**Fixed-wing delivery drone with vertical take-off**

**Who needs it, and why**
Regional health services send medicines to clinics at the end of slow roads. The clinics have a small pad and no runway. Crews of one or two people turn the aircraft round outdoors.

**What it must do**
- Carry 1 kg in an insulated box of at least 0.9 litre, and record the box's temperature and shocks.
- Stay up for 40 minutes on a charge, three of them in hover.
- Cruise at 60 km/h or more, and reach 90 km/h against wind.
- Lift at least 1.5 times its loaded weight, for gusts.
- Fly by itself, linked by the mobile network, and see and range the ground below.

**Limits**
- Span up to 2.4 m. Taken apart with hand tools, each part fits a load space of 1.5 × 1.0 × 0.5 m.
- Up to 12 kg ready to fly, without payload.
- Runs on 44.4 V, to suit the operators' chargers.
- Takes a 4 g landing, up to 10 degrees tail-down, on a firm pad or mown grass.
- Works in sun, light rain and air up to 40 °C.
- Shows a red light on the left and a green one on the right.

**Handling**
- Battery and box are changed without tools.
- Anyone beside the aircraft can cut power to the propellers from outside, without tools.

**Volume, cost and making**
- 60 a year.
- A middle-priced product: good drives and batteries are worth paying for, costly tooling isn't.
- The maker is a light-aircraft and equipment firm with machining, sheet and tube work, woodwork, plastics, printing and electronics assembly. It has regular suppliers for castings, mouldings, laminates, springs and finishing.

## Design

**Hover is the expensive part**

I set a budget of 9.2 kg without payload. My tally of the pieces comes nearer 10.5 kg, so I size the lift for 11.5 kg loaded, which is 113 N.

Four 15-inch rotors then carry 28 N each. The ideal power is 28.2^1.5 / √(2 × 1.225 × 0.114) = 283 W a rotor, and I estimate 2.2 kW from the battery for all four. Forty minutes of that is 1.47 kWh, more than three of the 444 Wh packs that I can afford to carry. So the aircraft hovers for three minutes and flies on its wing for the rest.

Tilting rotors would save a motor. But a propeller for hovering has a fine pitch: 140 mm at 10,200 rpm advances at 86 km/h, short of the 90 asked. A coarser one needs more torque in hover, and the tilt adds swivels that must not fail. I take four fixed lift rotors and a separate pusher, and accept the drag of the parked blades.

The rotors stand at x = ±490 and y = ±390. With blades turned fore and aft they already take 980 + 381 = 1,361 mm of the 1,500 mm load space, so a tailplane behind them has no room. I choose a tailless swept wing with reflex and two elevons. Fins over the booms and winglets at the tips steady it in yaw.

The wing's plan is about 0.70 m². At 70 km/h its lift coefficient is 113 / (232 × 0.70) = 0.70. At 60 km/h it would be about 0.95, too near the stall, so I cruise at 70.

A 12-inch rotor would need a quarter more ideal power. A 17-inch one would pass only about 2 mm behind the trailing edge in plan; the 15-inch leaves about 27 mm.

**Drives**

With an assumed thrust coefficient of 0.081 and power coefficient of 0.032, hover takes 6,970 rpm and 0.68 N m. The 4025 motor is rated at 0.76 N m, with 1.3 N m at the peak. Torque goes with thrust, so 54 N needs 0.68 × 54 / 28.2 = 1.3 N m. Each motor drives its propeller directly, on two ball bearings.

The pusher needs about 260 W in cruise, or 0.44 N m at 5,600 rpm, against 0.95 rated. Its size is set by the ground. A 14-inch disc on a hub 226 mm up passes 48 mm over the floor. At 10 degrees tail-down 17 mm remain, and I estimate that the rear legs sink 10 mm if they alone take 4 g. A 15-inch disc would have 5 mm there, and strike.

The 7 mm left hangs on that estimate even over a pad, and an upright blade would dip into mown grass. So a sensor on the firewall reads the angle of the pusher's shaft, and the controller holds the blades level in hover and until the motors are disarmed. The tail cone is then 191 × cos 10° − 169 × sin 10° − 10 = 149 mm up. The booms' rear motor pods reach farther aft and are the lowest part, 202 × cos 10° − 351 × sin 10° − 10 = 128 mm up. I estimate that a wind of 10 m/s turns the held blades with under 0.1 N m, against 0.95 rated.

Each elevon sees 0.25 N m of air load. Servo arm and horn are both 27 mm long, so the ratio stays 1:1 over the 25 degrees each way. The servo is rated at 0.6 N m, and the 2 mm stainless pushrod carries 9 N.

**Metal where the loads run, plastic where the air runs**

Laminated skins would be lightest. There are 15 skin pieces in an aircraft, so they would mean 900 hand lay-ups a year. I form them from 1 mm ASA sheet instead, which stands sunlight, and trim them on a router. That asks for open shapes without undercuts, so wing and body split at the leading and trailing edges, with printed backing strips behind the front seam. The price is mass.

Frames, ribs and webs are laser-cut birch plywood, 3 mm thick, and 6 mm for the main web. They slot together and so set their own positions. Fairings, hardpoints and legs are nylon printed from powder: dozens of different shapes at 60 a year don't pay for moulds.

Aluminium tube takes the main bending. In a 4 g pull-up an outer wing lifts 107 N at y = 700, which puts 107 × 0.275 = 29 N m on the joiner at the root. Turned to 21.93 mm with a 19.2 mm bore, it sees 69 MPa, against a yield of 240. It slides 155 mm into a 25.4 mm spar that runs from root to root. Two dowels stop the wing from turning, and a screw holds each.

Each boom has a 19.05 mm square tube with a 1 mm wall as its spine. I prefer it to round tube because motor mounts and rivet nuts sit on its flats. A rotor's 54 N gives 54 × 0.495 = 27 N m at the front boom screw, about 85 MPa at the hole. The slot for the boom's plug is weaker: about 21 N m there gives some 100 MPa.

The four M4 boom screws clamp through aluminium sleeves, so their preload doesn't creep away in nylon. The boom's shells slide on the spine. Over 475 mm and 30 °C, nylon grows 1.1 mm more than aluminium, so each motor's opening is 54 mm long and 51 wide round a 48 mm bell.

The nylon legs have aluminium cores and take about 110 N a foot in a level 4 g landing. Tail-down, the two rear ones take 4 × 113 / 2 = 226 N each, and their strength under that has to be worked out. An upright 40 × 14 mm spigot at each root carries the splay moment, and two screws only keep it in.

**Battery, box and leads**

The battery sits forward, at x = 187.5, and sets the balance, which I estimate at 10 mm ahead of the rotors' middle. The foam cool box sits at x = 12, so delivering it hardly changes the trim. Both lie under one hatch with five quarter-turn studs, and hook-and-loop straps hold them.

Main current runs through an arming plug in the left flank. Pulling it cuts all five motors, while the avionics keep a fused feed of their own. At full throttle I estimate 4 × 32 + 21 = about 150 A for seconds, which is the rating of plugs and fuse. With no margin there, the fuse's melting curve must show that it holds through such a burst. That fuse alone would let a short burn the thinner lead to a motor controller, so each of the five has a 40 A blade fuse on the power board, which carries the 32 A. At 40 A the 14 AWG wire loses 40² × 0.0083 = 13 W a metre. I estimate that this warms it by 80 °C, and its silicone stands 200 °C. The battery's plus and minus leads run side by side, so that their fields largely cancel at the compass, far forward in the nose. Leads cross to the booms and wings by blind-mate plugs. Two short hoses join the pitot tube to the airspeed sensor.

**Building and opening it**

The plywood frame, spar and hardpoints go into the lower centre skin, and the upper skin closes it. Sensors enter by the hatch, then come the boards and the pusher drive. Each boom is built and wired on its spine, then pushed up until its plug mates. Fins, landing gear and wings follow; propellers and arming plug come last. Lids over the booms' motor controllers, a belly panel and a four-screw cover under each servo give access later.

**Against the brief**

- Payload: met, 1 kg on two rails. At 4 g each takes 22 N, at most 22 × 198 / (4 × 60) = 18 MPa against 240. The box holds 150 × 96 × 74 mm, just over a litre against 0.9, and has a logger.
- Forty minutes: to be tested. I estimate 357 of 444 Wh, with 400 W in cruise.
- Speed: to be tested. At 100 km/h I estimate 17 N of thrust against 13 N of drag.
- Lift: 4 × 54 / 113 = 1.9 times the weight by calculation; to be tested, since the propeller coefficients are assumed.
- Flying by itself, link and ground sensing: the equipment is fitted; its working is to be tested.
- Span: met, 2,130 of 2,400 mm. Load space: met, 1,500 × 1,000 × 500 mm; the body takes 1,361 × 850 × 415 mm with its blades turned fore and aft, and each wing about 800 × 580 × 160.
- Mass: 9.2 kg budgeted and 10.5 kg tallied, both under 12; to be weighed.
- Supply: met, 44.4 V.
- Landing at 4 g and 10 degrees: to be tested, on a pad and on mown grass. With the pusher's blades held level, about 128 mm is left under the rear motor pods, the lowest part. If the hold fails, only about 7 mm is left under an upright blade, and it would dip into grass; how the flight controller notices this and keeps to a pad is still to be settled. Grass over 40 mm needs mowing, since the blades turn freely without power.
- Sun, rain and heat: to be tested. ASA grows more than plywood, so skins may ripple between ribs, and the rib spacing that prevents it must be calculated. The cooling slots are open, so the bare boards inside need a waterproof coating, not specified yet.
- Changes without tools: met; winged studs, straps and plug open by hand.
- Lights: open. Red is on the left and green on the right, but the lights face down and show from below only. They need lenses that also show from ahead and the side.
- Outside cut-off: missed. The plug pulls out by hand, but it is on the left side only, and the hand must reach in past the boom while the rotors may be turning. A latching stop button at each winglet's foot, 1,022 − 390 − 191 = 441 mm outside the discs, must open a contactor in the main lead, proved to stay closed in flight. Still to be worked out are the contactor's place and weight, how the buttons' lines pass the wings' plugs, which have one contact free, and how a broken line is kept from stopping the motors in the air.
- Cost: not costed; parts and labour must be priced before release.

Other weak spots remain. The flight controller on its dampers resonates near 120 Hz by estimate, and the rotors turn at about 116 Hz in hover, so the first flight's vibration log must be read. Softer dampers must first bring the resonance well under the pusher's 93 Hz in cruise, as a tied-down run must show. Half the stiffness would only bring it to 120 / √2 = 85 Hz, beside the pusher. To reach 46 Hz, half the pusher's rate, takes (46 / 120)² = 0.15 of the stiffness. Whether gel dampers or a heavier tray give that, with the leads pulling on the board, has to be worked out. The fin saddles have thin noses that a hand could break, and these must be thickened.

The model that follows doesn't yet have the stop buttons with their contactor, the softer dampers, the lights' new lenses or the thicker fin saddles, and all four hold up its release.

design.py (build123d, millimetres) builds the pieces and their assembly, and ends with product, the parts list, where each made piece names the folder of its shop programs. Its other words: bodies: what moves as one, the first standing still; joins: how the copies of a body hold; joints: a tree, each at 0 in the pose drawn; loops: pins that close a linkage; cables: drawn only; order: each copy with the way it comes from, and how far; show: about six seconds of the product at work; carries: the load of its use; yearly: how many are made in a year; spec: the ratings, loads, sizes and flows of such a product; drives: what moves each axis; tools: tool points with their payload; balances: it walks, flies, swims or balances. Part 1 of 4:

FILE: design.py
"""Lift-plus-cruise VTOL delivery drone: a swept flying wing with four lift rotors on two booms, a pusher and two elevons.

x points forward, y to the left wing, z up; the skids stand on z = 0, under the middle of the four lift rotors.
Pieces that follow the airframe's surface are built in these coordinates, on the left side, and mirrored for the right.
"""
import math
from bisect import bisect
from functools import cache

from build123d import *


# Walls and fits
SKIN = 1.0
PLY = 3
WALL = 1.2
BOND = 0.08  # glue line
PLAY = 0.15  # each side of a sintered spigot
SEAM = 0.5  # gap round hatches and covers
TALL = 450  # a cut that passes through the whole airframe
UPPER, LOWER = 1, -1

# Wing
BOOM_Y, ROOT_Y, TIP_Y = 390, 425, 1022
ROOT_GAP = 0.4
LEADING_X, LEADING_SWEEP = 94, 29  # at the boom
THICKNESS = 0.12  # of the chord, inside the skins
WING = [  # y, trailing edge's x and z, incidence
    (0, -310, 244, 4), (60, -298, 245, 4), (100, -274, 248, 4), (145, -257, 250, 4), (200, -251, 251, 4), (280, -253, 251, 4),
    (360, -260, 251, 4), (425, -274, 251, 3.8), (624, -327, 257, 3.1), (823, -380, 263, 2.4), (1022, -433, 269, 1.7)]
POD = [  # x, height of the middle, half height, half width
    (-390, 225, 0, 0), (-362, 227, 32, 32), (-315, 233, 44, 45), (-250, 242, 55, 61), (-150, 255, 68, 82), (-50, 267, 77, 94),
    (80, 281, 83, 100), (200, 292, 83, 98), (300, 300, 74, 88), (375, 300, 57, 69), (420, 297, 35, 44), (443, 294, 0, 0)]
BLEND = 0.3  # fullness of the fillet between pod and wing
CENTRE_STATIONS = [0, 10, 20, 29, 37, 44, 50, 56, 62, 68, 74, 80, 85, 90, 94, 98, 102, 106, 111, 117, 125, 135, 148, 165, 186, 212, 244, 276, 308, 340, 370, 398, ROOT_Y]
OUTER_STATIONS = [ROOT_Y + ROOT_GAP, 460, 505, 560, 624, 690, 756, 823, 890, 956, TIP_Y]
CHORD_POINTS, CONE_POINTS = 40, 64
TAIL_X, TAIL_SCREW_X = -315, -310  # where the tail cone begins; the screw under its seam
CONE_SPIGOT = 12
BACKING, BACKING_REACH, BACKING_JOINTS = 1, (4, 5), (116, 723)  # strips behind the leading edge's seam: wall, chord points on body and wing, butt joints' y

# Openings of the centre body
HATCH = [(322, 68), (-90, 68), (-246, 48)]  # half the outline
HATCH_RADIUS, RIM_WIDTH, RIM_THICK, RIM_SPLIT_X = 25, 8, 1.6, 40
HATCH_STUDS = [(-235, 0), (-85, 57), (-85, -57), (111, 57), (111, -57)]
STUD_D, STUD_HEAD, RECEPTACLE, RECEPTACLE_FLANGE = 5, 12, (8, 8), (11, 1)  # quarter-turn fastener
GASKET, GASKET_IN, GROOVE_DEPTH = (4, 2.5), 1.5, 1.8  # foam tape, so far inside the hatch's edge, squeezed 28%
PANEL_X, PANEL_WIDTH, PANEL_RADIUS = (-58, 114), 132, 12
PANEL_SCREWS = [(x, y) for x in (PANEL_X[0] + 6, PANEL_X[1] - 6) for y in (46, -46)]
VENT_X, VENT_LENGTH, VENT_WIDTH, VENT_PITCH, VENTS = -228, 56, 5, 17, 5
DOUBLER = 2  # behind the vents
RANGEFINDER_X, RANGEFINDER_Y, RANGEFINDER_Z, RANGEFINDER_WINDOW = 343, -15, 247, 18  # it looks past the pitot tube
CAMERA_X, CAMERA_Z, CAMERA_WINDOW = 388, 258, 14
DROP_X, BOOM_PLUG, BOOM_PLUG_Z, BOOM_PLUG_RADIUS = -125, (30, 12, 11), 240, 3  # a boom's plug and the height of its mating face
WELL_X, WELL_WIDTH, WELL_ZS, WELL_WALL, WELL_FLANGE = 160, 42, (226, 250.5), 1.5, 6  # for the arming plug, in the left flank
WELL_MOUTH = (70, 113), (62, 101)  # from y to y, at its rear and its front side

# Frame of the centre body
NOSE_FRAME_X, FRONT_FRAME_X, MAIN_FRAME_X, TAIL_FRAME_X = 300, 125, -73, -262
LONGERON_Y, INNER_RIB_Y, LAP_Z = 80, 240, 275
TRAY_Z, NOSE_DECK_Z, POWER_DECK_Z = 257, 283, 225  # top faces
TAB_WIDTH, TAB_Y = 16, 32
SPAR_X, SPAR_Z, SPAR_D, SPAR_WALL = -90, 265, 25.4, 1.8
SPAR_BORE, SPAR_BORE_DEPTH, JOINER_PLAY = 22, 160, 0.07  # reamed for the joiner's turned end
JOINER_D, JOINER_WALL, JOINER_Y = 22.225, 1.5, (270, 543)
TIP_D, TIP_SPIGOT, TIP_COLLAR, TIP_LENGTH = 12, 15, 2, 25  # the joiner's tip is slim, where the rising wing leaves little wood under it
DOWEL_X, DOWEL_D, DOWEL_Y, LOCK_Y = (45, -162), 7.938, (405, 451), 413
LEAD_IN = 0.6  # chamfer on joiners and dowels
LOCK_SPACER = (6, 3.2, 3)  # the lock screw draws the dowel down on it
WING_PLUG_X, WING_PLUG_Z, WING_PLUG = -141, 264, (16, 8, 11)

# Outer wing and elevon
RIB_YS = [ROOT_Y + ROOT_GAP + 1.6, 448, 509, 567, 720, 850, 984]
MAIN_WEB, WEB_THICK, WEB_NOTCH = [(-9, 451), (-290, 981)], 6, 6  # it overlaps the joiner by two rib bays; the ribs notch only its top
HINGE = [(-237, 513), (-368, 980)]  # ends of the elevon's hinge line
HINGE_GAP, END_GAP, WEB_SETBACK, ELEVON_THROW = 3.5, 2, 2.5, 25
HINGE_YS = [545, 765, 945]
LEAF_WIDTH, LEAF_LENGTH, LEAF_THICK, KNUCKLE_D = 12, 15, 2, 4
HINGE_BLOCK, HINGE_PIN, HINGE_PIN_AT = (9.5, 5.2, 26), (2, 6), 4.5  # behind the web, round each leaf
HORN_Y, HORN_LENGTH, HORN_THICK = 646, 27, 2.5
HORN_FOOT = (-24, -HINGE_GAP - PLY - 0.8)  # where the horn passes through the elevon's skin
ELEVON_RAMP = 8.5  # the elevon's skins lie on this slope to be formed and routed, so the horn's slot leans
SERVO_AHEAD, SERVO_RISE = 72, 4.5  # servo's axis ahead of the hinge line; degrees over it
SERVO_CASE, SERVO_SHAFT_IN, SERVO_EARS, SERVO_EAR_AT = (30, 12, 33), 8, 37, 8
COVER_PAD = 1.8  # it stiffens the cover under the servo
SERVO_TOP = -4  # case's top, along the hinge line from the horn
COVER_AT, COVER_SIZE, COVER_SCREWS = (66, -17), (70, 58), (60, 46)
BALL_D, BALL_OUT, LINK_LENGTH, LINK_THREAD, PUSHROD_D, PUSHROD_THREAD = 4.8, 5, 16, 9, 2, 12
LIGHT_X, LIGHT_Y, LENS_SIZE, LIGHT_SCREW_XS = -345, 1010, (64, 9, 2), (-389, -289)
LIGHT_BOARD, LIGHT_DEPTH = (58, 8, 0.8), 3.4  # it passes through the lens's window
WINGLET = [  # y, z, lean of the section, leading and trailing edge's x, thickness against the wing tip's
    (1028, 272, 20, -261, -435, 0.85), (1035, 278, 45, -268, -438, 0.68), (1040, 289, 68, -276, -443, 0.55), (1045, 305, 76, -288, -452, 0.48),
    (1050, 325, 77, -306, -463, 0.42), (1054, 344, 77, -329, -475, 0.37), (1058, 361, 77, -357, -486, 0.31), (1061, 374, 77, -388, -495, 0.25),
    (1063, 382, 77, -422, -500, 0.19), (1064, 387, 77, -462, -499, 0.13)]
WINGLET_SPIGOT = (-398, -280, 987)  # from x, to x, inboard end

# Fins
FIN = [  # leading edge's x and z, trailing edge's x and z, half thickness inside the skins
    (-10, 301, -253, 279, 6.3), (-90, 325, -290, 299, 5.6), (-180, 363, -336, 323, 4.8), (-275, 397, -380, 346, 3.8),
    (-350, 412, -413, 364, 2.8), (-412, 415, -441, 379, 1.8), (-460, 408, -463, 390, 0.7), (-475, 400, -473, 395, 0.1)]
FIN_SADDLE = [(0, -8, -254, 7.6), (7, 30, -256, 8.8), (14, 48, -258, 11.5), (22, 58, -260, 15.5), (32, 62, -262, 21)]  # depth under the fin, nose, tail, half width
FIN_PIN_XS, FIN_PIN, FIN_SCREW_UNDER = (-50, -195), (5, 20), 4  # the set screw lies so far under the rear pin's top

# Booms
BOOM = [  # x, height of the widest line, height over it, depth under it, half width
    (-666, 247, 0, 0, 0), (-650, 249, 10, 11, 11), (-625, 248, 14, 18, 17), (-565, 241, 21, 32, 25), (-510, 235, 23, 37, 29), (-450, 231, 23, 36, 28),
    (-380, 226, 21, 32, 23), (-300, 222, 20, 28, 20), (-200, 219, 26, 25, 18), (-165, 218, 42, 24, 18), (-90, 217, 49, 23, 17), (20, 215, 55, 22, 17),
    (60, 215, 36, 22, 17), (100, 214, 15, 21, 17), (135, 214, 13, 21, 17), (245, 217, 17, 25, 18), (330, 221, 20, 29, 21), (410, 226, 23, 35, 25),
    (470, 231, 25, 41, 29), (503, 233, 24, 42, 29), (535, 238, 18, 28, 23), (558, 242, 10, 12, 13), (569, 243, 0, 0, 0)]
BOOM_FULL = (2.7, 2.1)  # fullness of the section over and under its widest line
SADDLE_X, POD_JOINT, LIP = (-200, 128), 425, 12
CHIN_X, CHIN_Z, CHIN_SCREW_XS = 463, 214, (470, 520)
BOOM_VENT_X, BOOM_VENT_Z, BOOM_VENT, BOOM_VENT_PITCH, BOOM_VENT_SLANT = (305, -272), 208, (30, 5), 20, 38
BLISTER_X, BLISTER_Z, BLISTER = -545, 213, (28, 13, 11)
SPINE, SPINE_WALL, SPINE_RADIUS, SPINE_Z, SPINE_END = 19.05, 1.0, 1.5, 210.5, 468
SPINE_TOP = SPINE_Z + SPINE / 2
BOOM_LIDS = {  # side view of the seam, x of the screws
    "pylon": ([(13, 255), (60, 220), (100, 219)], [78]), "front": ([(185, 220), (365, 227.5)], [200, 322]), "tail": ([(-606, 251), (-532, 242)], [-570]),
    "rear": ([(-345, 228.5), (-210, 224)], [-326, -222])}
LID_TAB, LID_PLAY = (8, 4.6), 0.3
BOOM_SCREW_XS, BOOM_SCREW_LENGTH = (-175, -155, -25, -5), 50
SLEEVE_D, SLEEVE_WALL, SLEEVE_LEAD_IN, BOOM_WASHER = 6.35, 1, 0.3, (9, 4.3, 0.8)  # they take the boom screws' preload past the plastics
RIVET_NUT_HOLE, RIVET_NUT_HEAD, RIVET_NUT_LENGTH, RIVET_NUT_THREAD = 6, (6.9, 0.5), 10, 4.5  # M4 with a reduced head
MOUNT_SCREW_XS, ACCESS_D = (446, 459), 8.2
MOUNT_HEAD_D, MOUNT_HEAD, MOUNT_TAIL, MOUNT_RIB, MOUNT_WIDTH, MOUNT_START = 36, 4, 6, 2, 25, 439
MOUNT_BORE, MOUNT_GROOVE = 11, SPINE + 0.1  # clear of the motor's shaft; for the spine
CONTROLLER, EXIT_AHEAD = (55, 22, 9), 50
SPINE_SLOT, SLOT_RADIUS, LINER_DEPTH = (34, 13.5), 3.5, 2.5  # for the leads

# Drives
ROTOR_X, LIFT_PROP_D, LIFT_PROP_PITCH, LIFT_PROP_TURNS = 490, 381, 140, (-30, 40, -55, 20)  # 15 inch, with a fine pitch for hovering
PUSHER_HUB, PUSHER_TILT, PUSHER_D, PUSHER_PITCH, PUSHER_TURN = (-378, 0, 226), 4, 356, 305, 90  # its blades are level, as they are held for landing
SHAFT_END = 1.5  # of a motor, over its seat
PUSHER_SENSOR, SENSOR_CHIP, SENSOR_LEAD_Y, PUSHER_MAGNET = (11, 20, 3), (5, 5, 1), 8, (4, 2.5)  # on the firewall, between the motor's screws; the magnet is on the shaft's end
MOTOR_D, MOTOR_HEIGHT, MOTOR_SEAT, MOTOR_STUD = 48, 43, 46, 24
BELL_GAP, POD_SLIDE = 1.5, 1.5  # round a lift motor's bell; so much more fore and aft, where the nylon pod slides on the spine with heat and cold
STATOR_D, STATOR_Z, STATOR_STACK, STATOR_TEETH, MAGNETS = 40, 11, 25, 12, 14
PUSHER_LONGER, PUSHER_HEIGHT, PUSHER_STACK = 12, 52, 30  # the pusher's motor has a longer shaft, bell and stack
MOTOR_BASE, MOTOR_CIRCLE = 5, 25  # four M3 on a 25 mm circle
MOTOR_BEARING, MOTOR_BEARING_ZS = (6, 13, 5), (3, 26)  # size 686
HUB_D, HUB_THICK, PROP_BORE = 24, 12, 6
BLADE = [(0.04, 0.085, 0.5), (0.14, 0.115, 0.3), (0.28, 0.17, 0.15), (0.44, 0.18, 0.12), (0.6, 0.16, 0.1), (0.76, 0.125, 0.1), (0.9, 0.085, 0.1), (1, 0.035, 0.14)]  # station, chord, thickness
CONE_D, CONE_END = 72, 14  # its mouth, and how far that lies ahead of the hub
FIREWALL_D, FIREWALL_THICK, FIREWALL_CIRCLE = 66, 3.04, 58

# Landing gear and pitot
LEG_ROOTS = {"front": (238, 93), "rear": (-144, 89)}
FOOT_XS = {"front": 196, "rear": -187}
SKID_Y, SKID_D, SKID_WALL, FOOT_D = 208, 9.525, 1.0, 13
LEG_PAD, LEG_ROOT, LEG_TOP, LEG_FOOT = (90, 31), (61, 24), (44, 20), (19, 12)  # chord and thickness
LEG_SEAT, LEG_FLARE, LEG_SCREW_X = 3, 9, 36
LEG_CORE, LEG_INSERT_DEPTH, GUSSET, GUSSET_FOOT, GUSSET_Y = 215, 2.6, 2, 7, 124
LEG_SPIGOT, LEG_SPIGOT_OUT, LEG_SPIGOT_RISE = (40, 14), 1, {"front": 36, "rear": 29}  # it stands upright in the hardpoint's socket
LEG_NOTCH = (92, 20)  # in the longeron, for the hardpoint's tenon: length, and height over the leg's seat
PITOT_TIP, PITOT_TILT, PITOT_D, PITOT_LENGTH = (368, 0, 203), 5.4, 4, 66
PITOT_FAIRING = [(39, 3), (55, 6), (80, 8.5), (110, 8.5), (140, 6), (170, 1.2)]  # behind the tip, radius
MAST_X, HOSE_D = 274, 2.4
MAST = [(0, 12, 66, 10), (11, 1, 52, 10), (22, -4, 52, 12), (36, -4, 64, 16)]  # over the fairing, ahead, chord, thickness

# Equipment
BATTERY, BATTERY_X, STRAP_XS, STRAP_WIDTH, STRAP_THICK = (120, 117, 91), 187.5, (155, 220), 20, 1.2  # its place sets the balance
BATTERY_STOP, BATTERY_PLAY = (11, 100), 2
BATTERY_HANDLE = (80, 14)
PACK_LEADS_Y, PACK_LEADS_Z, PAIR_PITCH = -27, 295, 7  # the pack's two leads are tied side by side, so that their fields cancel
SOCKET, PLUG_BODY, PLUG_NOSE, PLUG_PINS, SOLDER_CUP = (37, 17, 28), 22, 12, 19, (8, 5)  # the two 150 A connectors
BATTERY_SOCKET_AT, ARMING_SOCKET_AT = (278.5, 27, 268), (WELL_X, 12, 237)  # middle of the back face
FUSE, FUSE_Y, FUSE_Z, FUSE_LEADS = (12, 20, 22), 23, 250, 10  # holder of the avionics' fuse
BOX, BOX_X, BOX_Z, BOX_WALL, BOX_LID, BOX_CORNER = (166, 112, 86), 12, 226, 8, 8, 10
BOX_PLAY = 0.5
LID_SPIGOT = [size - 2 * BOX_WALL - 0.4 for size in BOX[:2]]
RAIL, RAIL_WALL = 12.7, 1.5
STACK_X, STACK_HOLES, LOW_STANDOFF, HIGH_STANDOFF = -166.5, (96, 61), 8, 40
POWER_BOARD, CONTROL_BOARD, CONTROL_HOLES, BOARD_THICK, DAMPER = (106, 71), (76, 60), (68, 52), 1.6, 8
SUPPLY_PAD_X, SUPPLY_PAD_Y, AVIONICS_PAD_AT = -122, 12, (-158, 11)
LIFT_PAD_XS, LIFT_PAD_Y, PUSHER_PAD_X, PUSHER_PAD_Y = (-128, -135, -143, -150), 30, -150, 4
MOTOR_FUSE, MOTOR_FUSE_Y, PUSHER_FUSE_X = (5, 19, 20), 16.5, -158  # each stands on the power board beside its plus pad
MAIN_LEAD_Y, PUSHER_PLUG_Y, NOSE_PLUG_YS, SIGNAL_PLUG_X, WING_LEAD_X = -10, 12, (5, 16), -148, -163  # sockets of the flight controller
PUSHER_LEAD = (-230, 26)  # where the pusher's signal lead passes the deck
MODEM, MODEM_AT, RECEIVER_D, RECEIVER_HIGH, RECEIVER_X = (36, 64, 14), 325, 46, 14, 398  # the receiver's compass lies far ahead of the battery's leads
MODEM_FINS, MODEM_FIN_PITCH, MODEM_FIN = 7, 9, (1.2, 15)  # they cool it in the still air of the nose
NOSE_DECK = [(RECEIVER_X + RECEIVER_D / 2, 20), (345, 50), (NOSE_FRAME_X + PLY / 2 + SEAM, 50)]  # half the outline
NOSE_SCREWS, LEDGE = [(NOSE_FRAME_X + 8, y) for y in (42, -42)], (13, 96, 7)  # of the nose deck
SENSOR = (22, 22, 11)  # rangefinder, camera and airspeed sensor

# Standard fasteners: head diameter and height, key
CAP_HEADS = {3: (5.5, 3, 2.5), 4: (7, 4, 3)}  # ISO 4762
BUTTON_HEADS = {3: (5.7, 1.65, 2), 4: (7.6, 2.2, 2.5)}  # ISO 7380
CLEAR = {2: 2.4, 2.2: 2.6, 3: 3.4, 4: 4.5}
PILOT = 1.7  # for 2.2 mm tapping screws in nylon
INSERTS = {3: 4, 4: 6}  # length


# ---------------------------------------------------------------- The airframe's surface

def between(rows, x):
    """The row at x, on curves that pass through the given rows and never overshoot them."""
    k = min(max(bisect([row[0] for row in rows], x) - 1, 0), len(rows) - 2)
    step = rows[k + 1][0] - rows[k][0]
    t, row = (x - rows[k][0]) / step, []
    for i in range(1, len(rows[0])):
        rates = [(rows[j + 1][i] - rows[j][i]) / (rows[j + 1][0] - rows[j][0]) for j in (max(k - 1, 0), k, min(k + 1, len(rows) - 2))]
        p, q = (2 * a * b / (a + b) * step if a * b > 0 else 0 for a, b in zip(rates, rates[1:]))
        a, b = rows[k][i], rows[k + 1][i]
        row.append(a + p * t if t < 0 else b + q * (t - 1) if t > 1 else (1 - t) ** 2 * ((1 + 2 * t) * a + t * p) + t * t * ((3 - 2 * t) * b + (t - 1) * q))
    return row


def spaced(start, end, count):
    """Places from start to end that crowd toward both ends."""
    return [start + (end - start) * (1 - math.cos(math.pi * k / count)) / 2 for k in range(count + 1)]


def foil(u):
    """Half thickness of a NACA four-digit section of thickness 1 at the share u of its chord."""
    return 5 * (0.2969 * math.sqrt(u) - 0.126 * u - 0.3516 * u ** 2 + 0.2843 * u ** 3 - 0.1036 * u ** 4)


@cache
def chord(y):
    """Leading and trailing edge's x, the trailing edge's z and the chord's slope."""
    tail, z, incidence = between(WING, abs(y))
    nose = LEADING_X - (math.hypot(y, 8) - BOOM_Y) * math.tan(math.radians(LEADING_SWEEP))
    return nose, tail, z, math.tan(math.radians(incidence))


POD_SQUARES = [(x, z, high ** 2, wide ** 2) for x, z, high, wide in POD]


def airframe(x, y):
    """Middle height and squared half depth of the room inside the skins; the square is negative outside the plan.
    The reflexed wing and the elliptical pod flow into each other by a soft maximum of their squares."""
    nose, tail, z, slope = chord(y)
    length = nose - tail
    u = (nose - x) / length
    if u < 0:
        wing = 2.2 * THICKNESS ** 2 * length * (nose - x) - (x - nose) ** 2 / 2
    elif u > 1:
        wing = -(tail - x) ** 2 / 2
    else:
        wing = (THICKNESS * length * foil(u) * (1 - 0.35 * u * u)) ** 2
    middle, high, wide = between(POD_SQUARES, x)
    pod = high - y * y * (high / wide if wide > 1 else 0.6)
    soft, larger = BLEND * max(high, 0) + 60, max(pod, wing)
    of_pod, of_wing = math.exp((pod - larger) / soft), math.exp((wing - larger) / soft)
    square = larger + soft * math.log(of_pod + of_wing)
    camber = (0.34 - 0.42 * min(max(u, 0), 1)) * math.sqrt(max(square, 0))
    return (of_pod * middle + of_wing * (z + slope * (x - tail) + camber)) / (of_pod + of_wing), square


def middle_z(x, y):
    return airframe(x, y)[0]


def inner_z(x, y, side):
    """Height of the inside of the upper or lower skin."""
    middle, square = airframe(x, y)
    return middle + side * (math.sqrt(max(square, 0)) + BOND / 4)


def last_inside(inside, near, far):
    for _ in range(36):
        half = (near + far) / 2
        near, far = (half, far) if inside(half) else (near, half)
    return near


def seat(x, y, side, out=SKIN):
    """The plane that touches the skin at x, y: its normal points out of the airframe, its x forward."""
    ahead = Vector(0.2, 0, inner_z(x + 0.1, y, side) - inner_z(x - 0.1, y, side))
    aside = Vector(0, 0.2, inner_z(x, y + 0.1, side) - inner_z(x, y - 0.1, side))
    normal = ahead.cross(aside).normalized() * side
    return Plane(Vector(x, y, inner_z(x, y, side)) + normal * out, ahead, normal)


@cache
def inner_line(y, side):
    ends = [last_inside(lambda x: airframe(x, y)[1] > 1e-9, sum(chord(y)[:2]) / 2, far) for far in (POD[-1][0] + 20, WING[-1][1] - 60)]
    return [Vector(x, y, inner_z(x, y, side)) for x in spaced(*ends, CHORD_POINTS)]


@cache
def skin_line(y, side, out):
    """Points from the leading to the trailing edge at station y, on the surface that lies out beyond the skin's inside."""
    line, beside, other = inner_line(abs(y), side), inner_line(abs(y) + 0.2, side), inner_line(abs(y), -side)
    points = []
    for k, point in enumerate(line):
        along = line[min(k + 1, CHORD_POINTS)] - (line[k - 1] if k else other[1])
        normal = along.cross(beside[k] - point).normalized() * -side
        reach = out / (normal.X ** 2 + normal.Z ** 2)
        points.append(Vector(point.X + normal.X * reach, y, point.Z + normal.Z * reach))
    return points


def spline(points):
    return Edge.make_spline(points, [points[1] - points[0], points[-1] - points[-2]], parameters=list(range(len(points))), scale=False)


def lines(*points):
    return [Edge.make_line(a, b) for a, b in zip(points, points[1:])]


def band(one, other):
    """The closed outline between two rows of points."""
    return Wire([spline(one), *lines(one[-1], other[-1]), spline(other[::-1]), *lines(other[0], one[0])])


def stations(start, end):
    """The stations that cover the span from start to end."""
    every = [-y for y in CENTRE_STATIONS[:0:-1]] + CENTRE_STATIONS + OUTER_STATIONS[1:] + [TIP_Y + 60]
    return tuple(every[max(bisect(every, start) - 2, 0):bisect(every, end) + 2])


@cache
def layer(ys, side, outer=SKIN, inner=0, first=0, last=CHORD_POINTS):
    """The solid between two offsets of the upper or lower surface; first and last cut the chord short."""
    return Solid.make_loft([band(*(skin_line(y, side, out)[first:last + 1] for out in (outer, inner))) for y in ys])


@cache
def skin(ys, side):
    """The upper or lower skin. Both its edges end in a narrow land, where the two skins are bonded, and are cut upright."""
    sections = []
    for y in ys:
        inner, outer, lands = skin_line(y, side, 0), list(skin_line(y, side, SKIN)), []
        for k, way in ((0, 1), (-1, -1)):
            lands.append(inner[k] + Vector(way * max(abs(outer[k].X - inner[k].X), 0.6), 0, 0))
            outer[k] = lands[-1] + Vector(0, 0, side * max(SKIN, 0.45 * abs(outer[k + way].Z - inner[k].Z) * (k == 0)))
        sections.append(Wire([spline(outer), *lines(outer[-1], lands[1], inner[-1]), spline(inner[::-1]), *lines(inner[0], lands[0], outer[0])]))
    return Solid.make_loft(sections)


@cache
def behind(ys, side, out, first=0, last=CHORD_POINTS):
    """All that lies on the airframe's side of an offset of the upper or lower surface."""
    sections, far = [], SPAR_Z - side * 160
    for y in ys:
        line = skin_line(y, side, out)[first:last + 1]
        nose, tail = line[0] + Vector(40, 0, 0), line[-1] - Vector(40, 0, 0)
        sections.append(Wire([spline(line), *lines(line[-1], tail, Vector(tail.X, y, far), Vector(nose.X, y, far), nose, line[0])]))
    return Solid.make_loft(sections)


def room(start, end):
    """The room between the skins from one station to another, less the glue lines."""
    return Solid.make_loft([band(*(skin_line(y, side, -BOND)[1:-4] for side in (UPPER, LOWER))) for y in stations(start, end)])


def backing_lines(y, depth, more=0):
    """Points from the leading edge along the upper and the lower skin, so deep inside, as far as the backing strip reaches."""
    upper, lower = (skin_line(y, side, -depth)[:BACKING_REACH[y > ROOT_Y] + 1 + more] for side in (UPPER, LOWER))
    nose = (upper[0] + lower[0]) / 2
    return [nose, *upper[1:]], [nose, *lower[1:]]


def backing_x(y):
    """Where the backing strip ends at station y."""
    return min(line[-1].X for line in backing_lines(y, BOND + BACKING))


@cache
def backing(ys):
    """The channel that lies in the leading edge, and to which both skins are bonded."""
    sections = []
    for y in ys:
        (over, under), (inner_over, inner_under) = (backing_lines(y, depth) for depth in (BOND, BOND + BACKING))
        sections.append(Wire([spline(over), *lines(over[-1], inner_over[-1]), spline(inner_over[::-1]), spline(inner_under), *lines(inner_under[-1], under[-1]), spline(under[::-1])]))
    return Solid.make_loft(sections)


def backing_strip(ys, start, end):
    with BuildPart() as strip:
        add(backing(ys))
        add(block(-TIP_Y, TIP_Y, start + BOND, end - BOND, 0, TALL), mode=Mode.INTERSECT)
    return strip.part


def mirrored(part, about=Plane.XZ):
    with BuildPart() as piece:
        add(mirror(part, about, mode=Mode.PRIVATE))
    return piece.part


def other_side(plane):
    """The same plane on the right side."""
    flip = lambda v: Vector(v.X, -v.Y, v.Z)
    return Plane(flip(plane.origin), flip(plane.x_dir), flip(plane.z_dir))


def both(*planes, flat=False):
    """Places on the left side, then their like on the right; a flat piece is turned over, so that its y stays up."""
    right = [other_side(plane) for plane in planes]
    return [*planes, *[Plane(plane.origin, plane.x_dir, -plane.z_dir) if flat else plane for plane in right]]


def level(x, y, z, up=1, way=(1, 0, 0)):
    return Plane((x, y, z), way, (0, 0, up))


def pairs(width, depth, x=0, y=0):
    """The four corners of a hole pattern."""
    return [(x + a * width / 2, y + b * depth / 2) for a in (1, -1) for b in (1, -1)]


ON = (Align.CENTER, Align.CENTER, Align.MIN)
UNDER = (Align.CENTER, Align.CENTER, Align.MAX)


def block(x0, x1, y0, y1, z0, z1):
    return Solid.make_box(abs(x1 - x0), abs(y1 - y0), abs(z1 - z0), Plane((min(x0, x1), min(y0, y1), min(z0, z1))))


# ---------------------------------------------------------------- Places that follow from the sizes

CENTRE_SPAN = tuple([-y for y in CENTRE_STATIONS[:0:-1]] + CENTRE_STATIONS)
OUTER_SPAN = tuple(OUTER_STATIONS)
BOOM_SCREW_Z = SPINE_TOP - RIVET_NUT_LENGTH + BOOM_SCREW_LENGTH
SLEEVE_ZS = SPINE_TOP + RIVET_NUT_HEAD[1], BOOM_SCREW_Z - BOOM_WASHER[2]
LOCK_SEAT = DOWEL_D / 2 + LOCK_SPACER[2]
FRAME_FACE = PLY / 2 + BOND
DOWEL_ZS = [round(middle_z(x, ROOT_Y)) for x in DOWEL_X]
FIN_PIN_ZS = [round(inner_z(x, BOOM_Y, UPPER)) - FIN_PIN[1] / 2 for x in FIN_PIN_XS]
FIN_SCREW = Plane((FIN_PIN_XS[1], BOOM_Y + FIN_PIN[0] / 2, FIN_PIN_ZS[1] + FIN_PIN[1] - FIN_SCREW_UNDER), (1, 0, 0), (0, 1, 0))
MOUNT_TOP = SPINE_TOP + MOUNT_TAIL
MOTOR_HOLES = pairs(*[MOTOR_CIRCLE * math.cos(math.radians(45))] * 2)
FIREWALL_HOLES = pairs(*[FIREWALL_CIRCLE * math.cos(math.radians(45))] * 2)
POWER_BOARD_Z = POWER_DECK_Z + LOW_STANDOFF
CONTROL_DECK_Z = POWER_BOARD_Z + BOARD_THICK + HIGH_STANDOFF
CONTROL_BOARD_Z = CONTROL_DECK_Z + PLY + DAMPER
RAIL_Y = BOX[1] / 2 + BOX_PLAY + RAIL_WALL
BATTERY_SOCKET, ARMING_SOCKET = level(*BATTERY_SOCKET_AT), Plane(ARMING_SOCKET_AT, (1, 0, 0), (0, 1, 0))
WINDOWS = [(RANGEFINDER_X, RANGEFINDER_Y, RANGEFINDER_Z, RANGEFINDER_WINDOW), (CAMERA_X, 0, CAMERA_Z, CAMERA_WINDOW)]
TAIL_SCREW = seat(TAIL_SCREW_X, 0, LOWER)

# The pusher's frame: z along the thrust line toward the tail, origin at the motor's base, x up
TAIL_WAY = Vector(-1, 0, 0).rotate(Axis.Y, -PUSHER_TILT)
PUSHER = Plane(Vector(PUSHER_HUB) - TAIL_WAY * (MOTOR_SEAT + PUSHER_LONGER + HUB_THICK / 2), TAIL_WAY.cross(Vector(0, -1, 0)), TAIL_WAY)
PITOT_WAY = Vector(-1, 0, 0).rotate(Axis.Y, -PITOT_TILT)
PITOT = Plane(PITOT_TIP, PITOT_WAY.cross(Vector(0, -1, 0)), PITOT_WAY)

# The hinge's frame: z outboard along the hinge line, x forward to the servo's axis, y down
HINGE_ENDS = [Vector(x, y, middle_z(x, y)) for x, y in HINGE]
HINGE_WAY = (HINGE_ENDS[1] - HINGE_ENDS[0]).normalized()
HINGE_AHEAD = Vector(HINGE_WAY.Y, -HINGE_WAY.X, 0).normalized()


def on_hinge(y, ahead=0):
    """The point at station y on a line so far ahead of the hinge line."""
    start = HINGE_ENDS[0] + HINGE_AHEAD * ahead
    return start + HINGE_WAY * ((y - start.Y) / HINGE_WAY.Y)


HORN = Plane(on_hinge(HORN_Y), HINGE_AHEAD.rotate(Axis((0, 0, 0), HINGE_WAY), -SERVO_RISE), HINGE_WAY)
LEAVES = [Plane(on_hinge(y), HINGE_AHEAD, HINGE_WAY) for y in HINGE_YS]
WEB_BACKS = {1: WEB_SETBACK + PLY + BOND, -1: HINGE_GAP + PLY + BOND}  # from the hinge line to the blocks in the wing (1) and in the elevon (-1)


def by_horn(ahead, down, out):
    return HORN.from_local_coords((ahead, down, out))


def horn_plane(ahead, down, out, x_dir=None, way=1):
    return Plane(by_horn(ahead, down, out), x_dir or HORN.x_dir, HORN.z_dir * way)


def plan(point):
    return point.X, point.Y


HINGE_SWEEP = math.degrees(math.atan2(HINGE_AHEAD.Y, HINGE_AHEAD.X))
COVER = Location(plan(by_horn(COVER_AT[0], 0, COVER_AT[1])), HINGE_SWEEP)
COVER_SEATS = [seat(*plan((COVER * Pos(x, y)).position), LOWER) for x, y in pairs(*COVER_SCREWS)]
SERVO_MIDDLE = SERVO_AHEAD + SERVO_SHAFT_IN - SERVO_CASE[0] / 2
SERVO_SCREWS = [horn_plane(SERVO_MIDDLE + way * SERVO_EARS / 2, 0, SERVO_TOP - SERVO_EAR_AT + 2) for way in (1, -1)]
LIGHT = seat(LIGHT_X, LIGHT_Y, LOWER)
LIGHT_LEAD = (LIGHT_X + 26, round(LIGHT.origin.Z) + 12)
LEG_SEATS = {leg: seat(x, y, LOWER) for leg, (x, y) in LEG_ROOTS.items()}
LEG_SCREWS = {leg: [plane.shift_origin(plane.from_local_coords((way * LEG_SCREW_X, 0, 0))) for way in (1, -1)] for leg, plane in LEG_SEATS.items()}
FEET = {leg: Vector(x, SKID_Y, FOOT_D / 2) for leg, x in FOOT_XS.items()}


# ---------------------------------------------------------------- Centre body

def hatch_outline(grow=0):
    with BuildSketch() as outline:
        Polygon(*HATCH, *[(x, -y) for x, y in HATCH[::-1]], align=None)
        fillet(outline.vertices(), HATCH_RADIUS)
        if grow:
            offset(amount=grow)
    return outline.sketch


def panel_outline(grow=0):
    with BuildSketch() as outline:
        with Locations((sum(PANEL_X) / 2, 0)):
            RectangleRounded(PANEL_X[1] - PANEL_X[0] + 2 * grow, PANEL_WIDTH + 2 * grow, PANEL_RADIUS + grow)
    return outline.sketch


def hatch_band(outer, inner):
    """A ring that follows the hatch's edge, between two distances inside it."""
    with BuildSketch() as ring:
        add(hatch_outline(-outer))
        add(hatch_outline(-inner), mode=Mode.SUBTRACT)
    return ring.sketch


def well_mouth(grow=0):
    (rear, front), half = WELL_MOUTH, WELL_WIDTH / 2
    with BuildSketch() as mouth:
        Polygon((WELL_X - half, rear[0]), (WELL_X + half, front[0]), (WELL_X + half, front[1]), (WELL_X - half, rear[1]), align=None)
        fillet(mouth.vertices(), 3)
        if grow:
            offset(amount=grow)
    return mouth.sketch


def leg_spigot(leg, grow=0):
    """The plan of the spigot on a left leg."""
    root = LEG_SEATS[leg].origin
    with BuildSketch() as outline:
        with Locations((root.X, root.Y + LEG_SPIGOT_OUT)):
            SlotOverall(*[size + 2 * grow for size in LEG_SPIGOT])
    return outline.sketch


def each_side(places):
    return [(x, side * y) for x, y in places for side in (1, -1)]


def upper_openings():
    with BuildSketch() as openings:
        add(hatch_outline(SEAM))
        with Locations(*each_side((x, BOOM_Y) for x in BOOM_SCREW_XS)):
            Circle(ACCESS_D / 2)  # for the boom screws, under the fin saddles
        with Locations(*each_side((x, BOOM_Y) for x in FIN_PIN_XS)):
            Circle(FIN_PIN[0] / 2 + 0.25)
    return openings.sketch


def belly_vents(grow=0):
    with BuildSketch() as vents:
        with Locations((VENT_X, 0)), GridLocations(0, VENT_PITCH, 1, VENTS):
            SlotOverall(VENT_LENGTH + 2 * grow, VENT_WIDTH + 2 * grow)
    return vents.sketch


def lower_openings():
    with BuildSketch() as openings:
        add(panel_outline(SEAM))
        add(belly_vents())
        for x, y, _, d in WINDOWS:
            with Locations((x, y)):
                Circle(d / 2)
        with Locations(plan(TAIL_SCREW.origin)):
            Circle(CLEAR[2.2] / 2 + 0.1)
        add(well_mouth())
        for leg in LEG_ROOTS:
            add(leg_spigot(leg, SEAM))
            mirror(leg_spigot(leg, SEAM), Plane.XZ)
        with Locations((MAST_X + 2, 0)):
            SlotOverall(12, 7)  # for the pitot's hoses
        with Locations(*each_side([(DROP_X, BOOM_Y)])):
            RectangleRounded(*[size + 2 * SEAM for size in BOOM_PLUG[:2]], BOOM_PLUG_RADIUS + SEAM)
        with Locations(*each_side((x, BOOM_Y) for x in BOOM_SCREW_XS)):
            Circle(SLEEVE_D / 2 + PLAY)  # the sleeves locate the frame in the skin
        with Locations(*each_side((x, LOCK_Y) for x in DOWEL_X)):
            Circle(3.5)
        with Locations(*each_side(plan(screw.offset(-1.5).origin) for screws in LEG_SCREWS.values() for screw in screws)):
            Circle(3.7)
    return openings.sketch


def centre_skin(side, openings):
    with BuildPart() as shell:
        add(skin(CENTRE_SPAN, side))
        add(block(TAIL_X - 100, TAIL_X, -LONGERON_Y, LONGERON_Y, 0, TALL), mode=Mode.SUBTRACT)
        extrude(openings, TALL, dir=(0, 0, 1), mode=Mode.SUBTRACT)
    return shell.part


def make_upper_centre_skin():
    return centre_skin(UPPER, upper_openings())


def make_lower_centre_skin():
    return centre_skin(LOWER, lower_openings())


def make_nose_strip():
    return backing_strip(CENTRE_SPAN, -BACKING_JOINTS[0], BACKING_JOINTS[0])


@cache
def make_left_centre_strip():
    return backing_strip(CENTRE_SPAN, BACKING_JOINTS[0], ROOT_Y)


def make_right_centre_strip():
    return mirrored(make_left_centre_strip())


HATCH_SPAN = stations(-HATCH[0][1] - RIM_WIDTH, HATCH[0][1] + RIM_WIDTH)


def pod_layer(side, outer, inner):
    return layer(HATCH_SPAN, side, outer, inner, 1, CHORD_POINTS - 3)


def hatch_openings():
    with BuildSketch() as openings:
        with Locations(*[plan(seat(x, y, UPPER, SKIN / 2).origin) for x, y in HATCH_STUDS]):
            Circle(STUD_D / 2 + 0.8)
    return openings.sketch


def make_hatch():
    with BuildPart() as hatch:
        add(pod_layer(UPPER, SKIN, 0))
        extrude(hatch_outline(), TALL, dir=(0, 0, 1), mode=Mode.INTERSECT)
        extrude(hatch_openings(), TALL, dir=(0, 0, 1), mode=Mode.SUBTRACT)
    return hatch.part


def make_hatch_tongue():
    nose, reach = HATCH[0][0], GROOVE_DEPTH + WALL + 1
    with BuildPart() as tongue:
        add(pod_layer(UPPER, -BOND, -reach - 2))
        add(block(nose - 32, nose - 3, -16, 16, 0, TALL), mode=Mode.INTERSECT)
        add(pod_layer(UPPER, SKIN, -reach) & block(nose - RIM_WIDTH - 1, nose, -20, 20, 0, TALL), mode=Mode.SUBTRACT)
    return tongue.part


def rim(side, outline, seats, thick, bore, deep):
    """The ledge that is bonded inside the skin round an opening, with a boss for an insert or a receptacle at each seat."""
    with BuildPart() as bosses:
        with Locations(*[seat(x, y, side, -0.6) for x, y in seats]):
            Cylinder(bore / 2 + 2.5, deep, align=UNDER)
    with BuildPart() as ledge:
        with BuildSketch():
            add(outline(RIM_WIDTH))
            add(outline(-RIM_WIDTH), mode=Mode.SUBTRACT)
            with Locations(*seats):
                Circle(bore / 2 + 4.5)
        extrude(amount=TALL)
        add(pod_layer(side, -BOND, -thick), mode=Mode.INTERSECT)
        add(bosses.part)
        with Locations(*[seat(x, y, side) for x, y in seats]):
            Cylinder(bore / 2, deep + 3, align=UNDER, mode=Mode.SUBTRACT)
    return ledge.part


def under_hatch(outer, inner, top, bottom):
    """What lies between two distances inside the hatch's edge, and between two offsets of the upper skin."""
    with BuildPart() as ring:
        extrude(hatch_band(outer, inner), TALL, dir=(0, 0, 1))
        add(pod_layer(UPPER, top, bottom), mode=Mode.INTERSECT)
    return ring.part


@cache
def hatch_rim():
    deep = GROOVE_DEPTH + WALL
    with BuildPart() as ledge:
        add(rim(UPPER, hatch_outline, HATCH_STUDS, deep, RECEPTACLE[0] + 2 * BOND, RECEPTACLE[1] - BOND))
        add(under_hatch(-RIM_WIDTH - 1, 0, -BOND - RIM_THICK, -deep - 1), mode=Mode.SUBTRACT)
        add(under_hatch(GASKET_IN - 2 * PLAY, GASKET_IN + GASKET[0] + 2 * PLAY, SKIN, -GROOVE_DEPTH), mode=Mode.SUBTRACT)  # groove for the gasket
    return ledge.part

def make_hatch_gasket():
    return under_hatch(GASKET_IN, GASKET_IN + GASKET[0], GASKET[1] - GROOVE_DEPTH, -GROOVE_DEPTH)


def make_front_hatch_rim():
    with BuildPart() as ledge:
        add(hatch_rim())
        split(bisect_by=Plane.YZ.offset(RIM_SPLIT_X + BOND), keep=Keep.TOP)
    return ledge.part


def make_rear_hatch_rim():
    with BuildPart() as ledge:
        add(hatch_rim())
        split(bisect_by=Plane.YZ.offset(RIM_SPLIT_X), keep=Keep.BOTTOM)
    return ledge.part


def make_belly_rim():
    return rim(LOWER, panel_outline, PANEL_SCREWS, BOND + RIM_THICK, 4, INSERTS[3] + 2)


def make_vent_doubler():
    """It backs the bars between the belly's vents, where a hand lifts the tail."""
    wide = VENTS * VENT_PITCH / 2
    with BuildPart() as doubler:
        with BuildSketch():
            add(oblong(TAIL_FRAME_X + PLY / 2 + SEAM, VENT_X + VENT_LENGTH / 2 + RIM_WIDTH, -wide, wide, 4))
            add(belly_vents(PLAY), mode=Mode.SUBTRACT)
        extrude(amount=TALL)
        add(pod_layer(LOWER, -BOND, -BOND - DOUBLER), mode=Mode.INTERSECT)
    return doubler.part


def make_belly_panel():
    with BuildPart() as panel:
        add(pod_layer(LOWER, SKIN, 0))
        extrude(panel_outline(), TALL, dir=(0, 0, 1), mode=Mode.INTERSECT)
        with Locations(*[seat(x, y, LOWER) for x, y in PANEL_SCREWS]):
            Cylinder(CLEAR[3] / 2, 6, mode=Mode.SUBTRACT)
    return panel.part


# Frames and ribs lie flat in their own coordinates: x along the plate, y the height over the floor.

def rib_plane(y):
    return Plane.XZ.offset(-y)


def web_plane(start, end):
    way = (Vector(*end) - Vector(*start)).normalized()
    return Plane(start, way, way.cross(Vector(0, 0, 1)))


def plate_edge(plane, s, side, thick=PLY):
    """How far a plate in this upright plane reaches toward the upper or lower skin at s."""
    def reach(face):
        x, y = plan(plane.from_local_coords((s, 0, face)))
        lean = abs(seat(x, y, side).z_dir.Z)
        return side * inner_z(x, y, side) - BOND / max(lean, 0.2)
    return side * min(reach(thick / 2), reach(-thick / 2))


def plate_outline(plane, start, end, least=4, thick=PLY):
    """The outline between the skins, from start to end, or as far as it is least high."""
    high = lambda s: plate_edge(plane, s, UPPER) - plate_edge(plane, s, LOWER) > least
    start, end = (s if high(s) else last_inside(high, (start + end) / 2, s) for s in (start, end))
    places = spaced(start, end, max(16, round((end - start) / 7)))
    return Face(band(*([Vector(s, plate_edge(plane, s, side, thick)) for s in places] for side in (LOWER, UPPER))))


def rib_outline(y, tail):
    """From tail to a nose that enters the backing strip, and so locates it."""
    face = y + PLY / 2
    over, under = ([Vector(point.X, point.Z) for point in line] for line in backing_lines(face, BACKING + 2.5 * BOND, 1))
    with BuildSketch() as outline:
        add(plate_outline(rib_plane(y), tail, backing_x(face) - SEAM))
        add(Face(Wire([spline(over), *lines(over[-1], under[-1]), spline(under[::-1])])))
    return outline.sketch


def short_of_backing(x, far):
    """The station at which something that reaches forward to x meets the backing strip."""
    return last_inside(lambda y: backing_x(y) > x + SEAM, 0, far)


def plate_windows(plane, spans, margin=5):
    """Lightening holes, each between two places along the plate."""
    with BuildSketch() as windows:
        for span in spans:
            with BuildSketch(mode=Mode.PRIVATE) as window:
                ends = [(s, plate_edge(plane, s, side) - side * margin) for side in (LOWER, UPPER) for s in span[::-side]]
                Polygon(*ends, align=None)
                fillet(window.vertices(), min(6, 0.4 * min(ends[3][1] - ends[0][1], ends[2][1] - ends[1][1])))
            add(window.sketch)
    return windows.sketch


def oblong(x0, x1, y0, y1, radius=0):
    with BuildSketch() as hole:
        with Locations(((x0 + x1) / 2, (y0 + y1) / 2)):
            RectangleRounded(abs(x1 - x0), abs(y1 - y0), radius) if radius else Rectangle(abs(x1 - x0), abs(y1 - y0))
    return hole.sketch


def lap(s, z, side, width=PLY + 2 * BOND):
    """Half of a cross lap: a slot from z to the upper or lower edge."""
    return oblong(s - width / 2, s + width / 2, z, z + side * 120)


def tab_slots(top):
    return [oblong(y - TAB_WIDTH / 2 - BOND, y + TAB_WIDTH / 2 + BOND, top - PLY - BOND, top + BOND) for y in (TAB_Y, -TAB_Y)]


def round_hole(x, y, d):
    return Pos(x, y) * Face(Wire.make_circle(d / 2))


def plate(outline, *holes, thick=PLY):
    with BuildPart() as board:
        with BuildSketch():
            add(outline)
            for hole in holes:
                add(hole, mode=Mode.SUBTRACT)
        extrude(amount=thick / 2, both=True)
    return board.part


def bay_cuts(x):
    """What the two frames of the cargo bay share: the open top, and the slots for longerons, inner ribs and rails."""
    edge, floor = LONGERON_Y + PLY / 2 + BOND, BOX_Z - RAIL_WALL - BOND
    return [oblong(-edge, edge, LAP_Z, TALL),
            *[lap(side * INNER_RIB_Y, round(middle_z(x, INNER_RIB_Y)), UPPER) for side in (1, -1)],
            *[oblong(side * (RAIL_Y + BOND), side * (RAIL_Y - RAIL - BOND), floor, floor + RAIL + 2 * BOND) for side in (1, -1)]]


def symmetric(spans):
    return [*spans, *[(-b, -a) for a, b in spans]]


def make_nose_frame():
    plane, end = Plane.YZ.offset(NOSE_FRAME_X), short_of_backing(NOSE_FRAME_X + PLY / 2, ROOT_Y)
    return plate(plate_outline(plane, -end, end), oblong(-100, 100, 314, TALL), oblong(-50, 50, 286, 306, 5), oblong(-18, 18, 236, 248, 5), *tab_slots(TRAY_Z),
                 *[oblong(side * 61, side * 76, 285, 294, 3) for side in (1, -1)])


def make_front_frame():
    plane, end = Plane.YZ.offset(FRONT_FRAME_X), short_of_backing(FRONT_FRAME_X + PLY / 2, ROOT_Y)
    return plate(plate_outline(plane, -end, end), *bay_cuts(FRONT_FRAME_X), *tab_slots(TRAY_Z), oblong(-34, 34, 218, 246, 8),
                 plate_windows(plane, symmetric([(130, 175), (183, 228), (252, 290)]), 7))


def make_main_frame():
    plane = Plane.YZ.offset(MAIN_FRAME_X)
    end = BOOM_Y - 13 - BOND
    return plate(plate_outline(plane, -end, end), *bay_cuts(MAIN_FRAME_X), *tab_slots(POWER_DECK_Z), oblong(-20, 20, 202, 215, 5), oblong(-36, 36, 236, 264, 8),
                 plate_windows(plane, symmetric([(120, 170), (178, 228), (252, 305), (313, 365)]), 8))


def make_tail_frame():
    plane = Plane.YZ.offset(TAIL_FRAME_X)
    return plate(plate_outline(plane, -110, 110, 8), *tab_slots(POWER_DECK_Z), oblong(-18, 18, 200, 228, 6), oblong(-32, 32, 236, 272, 12))


def make_longeron():
    plane = rib_plane(LONGERON_Y)
    (long, high), well = LEG_NOTCH, WELL_WIDTH / 2 + WELL_FLANGE + PLAY
    legs = [oblong(root.origin.X - long / 2, root.origin.X + long / 2, 0, root.origin.Z + high) for root in LEG_SEATS.values()]
    return plate(plate_outline(plane, TAIL_FRAME_X + PLY / 2 + BOND, NOSE_FRAME_X - PLY / 2 - BOND), *legs, oblong(WELL_X - well, WELL_X + well, 0, WELL_ZS[1] + WELL_WALL + BOND),
                 lap(FRONT_FRAME_X, LAP_Z + BOND, LOWER), lap(MAIN_FRAME_X, LAP_Z + BOND, LOWER),
                 round_hole(SPAR_X, SPAR_Z, SPAR_D + 2 * BOND), oblong(-158, -112, 259, 276, 6),
                 plate_windows(plane, [(-55, -5), (5, 55), (65, 110)], 14), oblong(140, 180, 270, 332, 6), oblong(212, 262, 298, 330, 8))


def make_inner_rib():
    plane = rib_plane(INNER_RIB_Y)
    return plate(rib_outline(INNER_RIB_Y, -260), *[lap(x, round(middle_z(x, INNER_RIB_Y)) + BOND, LOWER) for x in (FRONT_FRAME_X, MAIN_FRAME_X)],
                 round_hole(SPAR_X, SPAR_Z, SPAR_D + 2 * BOND), plate_windows(plane, [(-152, -109), (-60, -8), (0, 52), (60, 112)]))


def joint_holes(tube_d, plug=True):
    """Holes of the ribs at the wing joint: for spar or joiner, the two dowels and the plug or its leads."""
    wide, high, _ = WING_PLUG
    return [round_hole(SPAR_X, SPAR_Z, tube_d + 2 * BOND), *[round_hole(x, z, DOWEL_D + 2 * BOND) for x, z in zip(DOWEL_X, DOWEL_ZS)],
            oblong(WING_PLUG_X - wide / 2 - BOND, WING_PLUG_X + wide / 2 + BOND, WING_PLUG_Z - high / 2 - BOND, WING_PLUG_Z + high / 2 + BOND, 0 if plug else 3)]


CENTRE_RIB_Y = ROOT_Y - PLY / 2


def make_centre_root_rib():
    return plate(rib_outline(CENTRE_RIB_Y, -290), *joint_holes(SPAR_D))


def deck(outline, tabs, *holes):
    """A level plate with a pair of tabs through the frame at each x."""
    with BuildSketch() as blank:
        Polygon(*outline, *[(x, -y) for x, y in outline[::-1]], align=None)
        for x in tabs:
            with Locations(*each_side([(x, TAB_Y)])):
                Rectangle(PLY + 2 * BOND, TAB_WIDTH)
    return plate(blank.sketch, *holes)


def make_battery_tray():
    straps = [oblong(x - STRAP_WIDTH / 2 - 0.25, x + STRAP_WIDTH / 2 + 0.25, side * BATTERY[1] / 2, side * 80) for x in STRAP_XS for side in (1, -1)]
    return deck([(NOSE_FRAME_X - FRAME_FACE, 64), (FRONT_FRAME_X + FRAME_FACE, 64)], (NOSE_FRAME_X, FRONT_FRAME_X), *straps,
                *[oblong(x - 22, x + 22, side * 8, side * 46, 8) for x in (161, 214) for side in (1, -1)], round_hole(MAST_X, 0, 8),
                *[round_hole(BATTERY_SOCKET_AT[0] + way * PLUG_PINS / 2, BATTERY_SOCKET_AT[1], 9) for way in (1, -1)])


def make_battery_stop():
    long, wide = BATTERY_STOP
    return plate(oblong(0, long, -wide / 2, wide / 2, 2))


def make_nose_deck():
    return deck(NOSE_DECK, (), round_hole(MODEM_AT, 0, 14), *[round_hole(x, y, CLEAR[3]) for x, y in NOSE_SCREWS])


def make_nose_ledge():
    """The nose deck is screwed to it, and lifts out through the hatch to bare the camera and the rangefinder."""
    deep, wide, high = LEDGE
    face, top = NOSE_FRAME_X + FRAME_FACE, NOSE_DECK_Z - PLY
    with BuildPart() as ledge:
        add(block(face, face + deep, -wide / 2, wide / 2, top - high, top))
        add(block(face, face + 2, -wide / 2, wide / 2, top - 2 * high, top))
        add(block(face + 2, face + deep, 12 - wide / 2, wide / 2 - 12, top - high, top - 2), mode=Mode.SUBTRACT)
        with Locations(*[(x, y, top) for x, y in NOSE_SCREWS]):
            Cylinder(2, high, align=UNDER, mode=Mode.SUBTRACT)
    return ledge.part


def make_power_deck():
    return deck([(MAIN_FRAME_X - FRAME_FACE, 44), (TAIL_FRAME_X + FRAME_FACE, 44)], (MAIN_FRAME_X, TAIL_FRAME_X), oblong(-172, -98, -19, 19, 6),
                round_hole(*PUSHER_LEAD, 8), *[round_hole(x, y, CLEAR[3]) for x, y in pairs(*STACK_HOLES, STACK_X)])


def make_control_deck():
    return plate(oblong(-POWER_BOARD[0] / 2, POWER_BOARD[0] / 2, -POWER_BOARD[1] / 2, POWER_BOARD[1] / 2, 4), oblong(-26, 26, -20, 20, 6),
                 *[round_hole(x, y, CLEAR[3]) for x, y in pairs(*STACK_HOLES) + pairs(*CONTROL_HOLES)])


def tube(d, wall, length):
    with BuildPart() as pipe:
        with BuildSketch():
            Circle(d / 2)
            Circle(d / 2 - wall, mode=Mode.SUBTRACT)
        extrude(amount=length)
    return pipe.part


def make_spar():
    with BuildPart() as spar:
        add(tube(SPAR_D, SPAR_WALL, 2 * ROOT_Y))
        with Locations((0, 0, 0), (0, 0, 2 * ROOT_Y)):
            Cylinder(SPAR_BORE / 2, 2 * SPAR_BORE_DEPTH, mode=Mode.SUBTRACT)
    return spar.part


RAIL_LENGTH = FRONT_FRAME_X - MAIN_FRAME_X + PLY


def make_payload_rail():
    with BuildPart() as rail:
        with BuildSketch():
            Rectangle(RAIL, RAIL_WALL, align=Align.MIN)
            Rectangle(RAIL_WALL, RAIL, align=Align.MIN)
        extrude(amount=RAIL_LENGTH)
    return rail.part


def boom_plug_pocket():
    """The room for either half of a boom's connector, over z = 0, with a window in its floor for the leads."""
    long, wide, high = BOOM_PLUG
    with BuildPart() as pocket:
        with BuildSketch():
            RectangleRounded(long + 2 * BOND, wide + 2 * BOND, BOOM_PLUG_RADIUS + BOND)
        extrude(amount=high)
        Box(long - 4, wide - 1.6, 4, align=UNDER)
    return pocket.part


@cache
def make_left_boom_hardpoint():
    """Ties the boom's screws and socket, the spar, the fin's pins and the wing's lock screws together between the skins."""
    inboard, web, outboard = BOOM_Y - 13, BOOM_Y + 11, ROOT_Y - PLY - BOND
    (long, wide, high), top = BOOM_PLUG, BOOM_PLUG_Z + BOOM_PLUG[2]
    with BuildPart() as hardpoint:
        with BuildSketch():
            add(oblong(FIN_PIN_XS[1] - 1.5, DOWEL_X[0] + 7, web, web + 2.5))
            add(oblong(BOOM_SCREW_XS[0], BOOM_SCREW_XS[-1], web, web + 4))  # between the screws it takes the boom's pitching moment to the spar
            add(oblong(SPAR_X - 17, FIN_PIN_XS[0] + 1.5, inboard, inboard + 2.5))
            add(oblong(FIN_PIN_XS[0] - 1.5, FIN_PIN_XS[0] + 1.5, inboard, BOOM_Y))
            for x in (*BOOM_SCREW_XS, *FIN_PIN_XS):
                add(oblong(x - 1.5, x + 1.5, BOOM_Y, outboard))
                with Locations((x, BOOM_Y)):
                    Circle(4.5 if x in FIN_PIN_XS else 6.5)
            for x in DOWEL_X:
                add(oblong(x - 7, x + 7, web, outboard))
        extrude(amount=TALL)
        with BuildSketch(rib_plane(outboard)):
            with Locations((SPAR_X, SPAR_Z)):
                Circle(SPAR_D / 2 + 1.6)
        extrude(amount=outboard - inboard)
        add(block(DROP_X - long / 2 - 1.5, DROP_X + long / 2 + 1.5, BOOM_Y - wide / 2 - 1.5, web + 1, 0, top + 2))
        add(room(inboard, outboard), mode=Mode.INTERSECT)
        with Locations(level(DROP_X, BOOM_Y, top, -1)):
            add(boom_plug_pocket(), mode=Mode.SUBTRACT)
        with BuildSketch(rib_plane(ROOT_Y)):
            with Locations((SPAR_X, SPAR_Z)):
                Circle(SPAR_D / 2 + BOND)
            add(round_hole(WING_PLUG_X, WING_PLUG_Z - 1, 7))  # for the wing's lead
        extrude(amount=ROOT_Y - inboard + 1, mode=Mode.SUBTRACT)
        with BuildSketch(rib_plane(ROOT_Y)):
            with Locations(*zip(DOWEL_X, DOWEL_ZS)):
                Circle(DOWEL_D / 2 + PLAY)
        extrude(amount=ROOT_Y - DOWEL_Y[0] + 1, mode=Mode.SUBTRACT)
        for x, z in zip(DOWEL_X, DOWEL_ZS):
            with Locations(level(x, LOCK_Y, z - LOCK_SEAT, -1)):
                Cylinder(3.3, 20, align=ON, mode=Mode.SUBTRACT)
                Cylinder(LOCK_SPACER[0] / 2 + BOND, LOCK_SEAT, align=UNDER, mode=Mode.SUBTRACT)
        with Locations(*[(x, BOOM_Y, SLEEVE_ZS[1]) for x in BOOM_SCREW_XS]):
            Cylinder(BOOM_WASHER[0] / 2 + PLAY, 50, align=ON, mode=Mode.SUBTRACT)
            Cylinder(SLEEVE_D / 2 + BOND, 40, align=UNDER, mode=Mode.SUBTRACT)
        with Locations(*[(x, BOOM_Y, z) for x, z in zip(FIN_PIN_XS, FIN_PIN_ZS)]):
            Cylinder(FIN_PIN[0] / 2 + BOND, 30, align=ON, mode=Mode.SUBTRACT)
    return hardpoint.part


def make_right_boom_hardpoint():
    return mirrored(make_left_boom_hardpoint())


def socket_pocket():
    """The room for a power socket, over z = 0, with a window in its floor for the solder cups."""
    wide, thick, long = SOCKET
    with BuildPart() as pocket:
        Box(wide + 2 * BOND, thick + 2 * BOND, long + 1, align=ON)
        Box(PLUG_PINS + SOLDER_CUP[0] + 3, SOLDER_CUP[0] + 3, 12, align=UNDER)
    return pocket.part


def make_plug_bracket():
    """It holds the battery's socket in the corner of tray and nose frame, where a hand reaches both faces of the plug."""
    (x, y, z), (wide, thick, long), face = BATTERY_SOCKET_AT, SOCKET, NOSE_FRAME_X - FRAME_FACE
    with BuildPart() as bracket:
        add(block(2 * x - face, face, y - thick / 2 - 1.5, y + thick / 2 + 1.5, z - 2, z + long / 2))
        add(block(x - wide / 2 + 1.5, face, y - thick / 2 + 1, y + thick / 2 - 1, TRAY_Z + BOND, z))
        with Locations(BATTERY_SOCKET):
            add(socket_pocket(), mode=Mode.SUBTRACT)
    return bracket.part
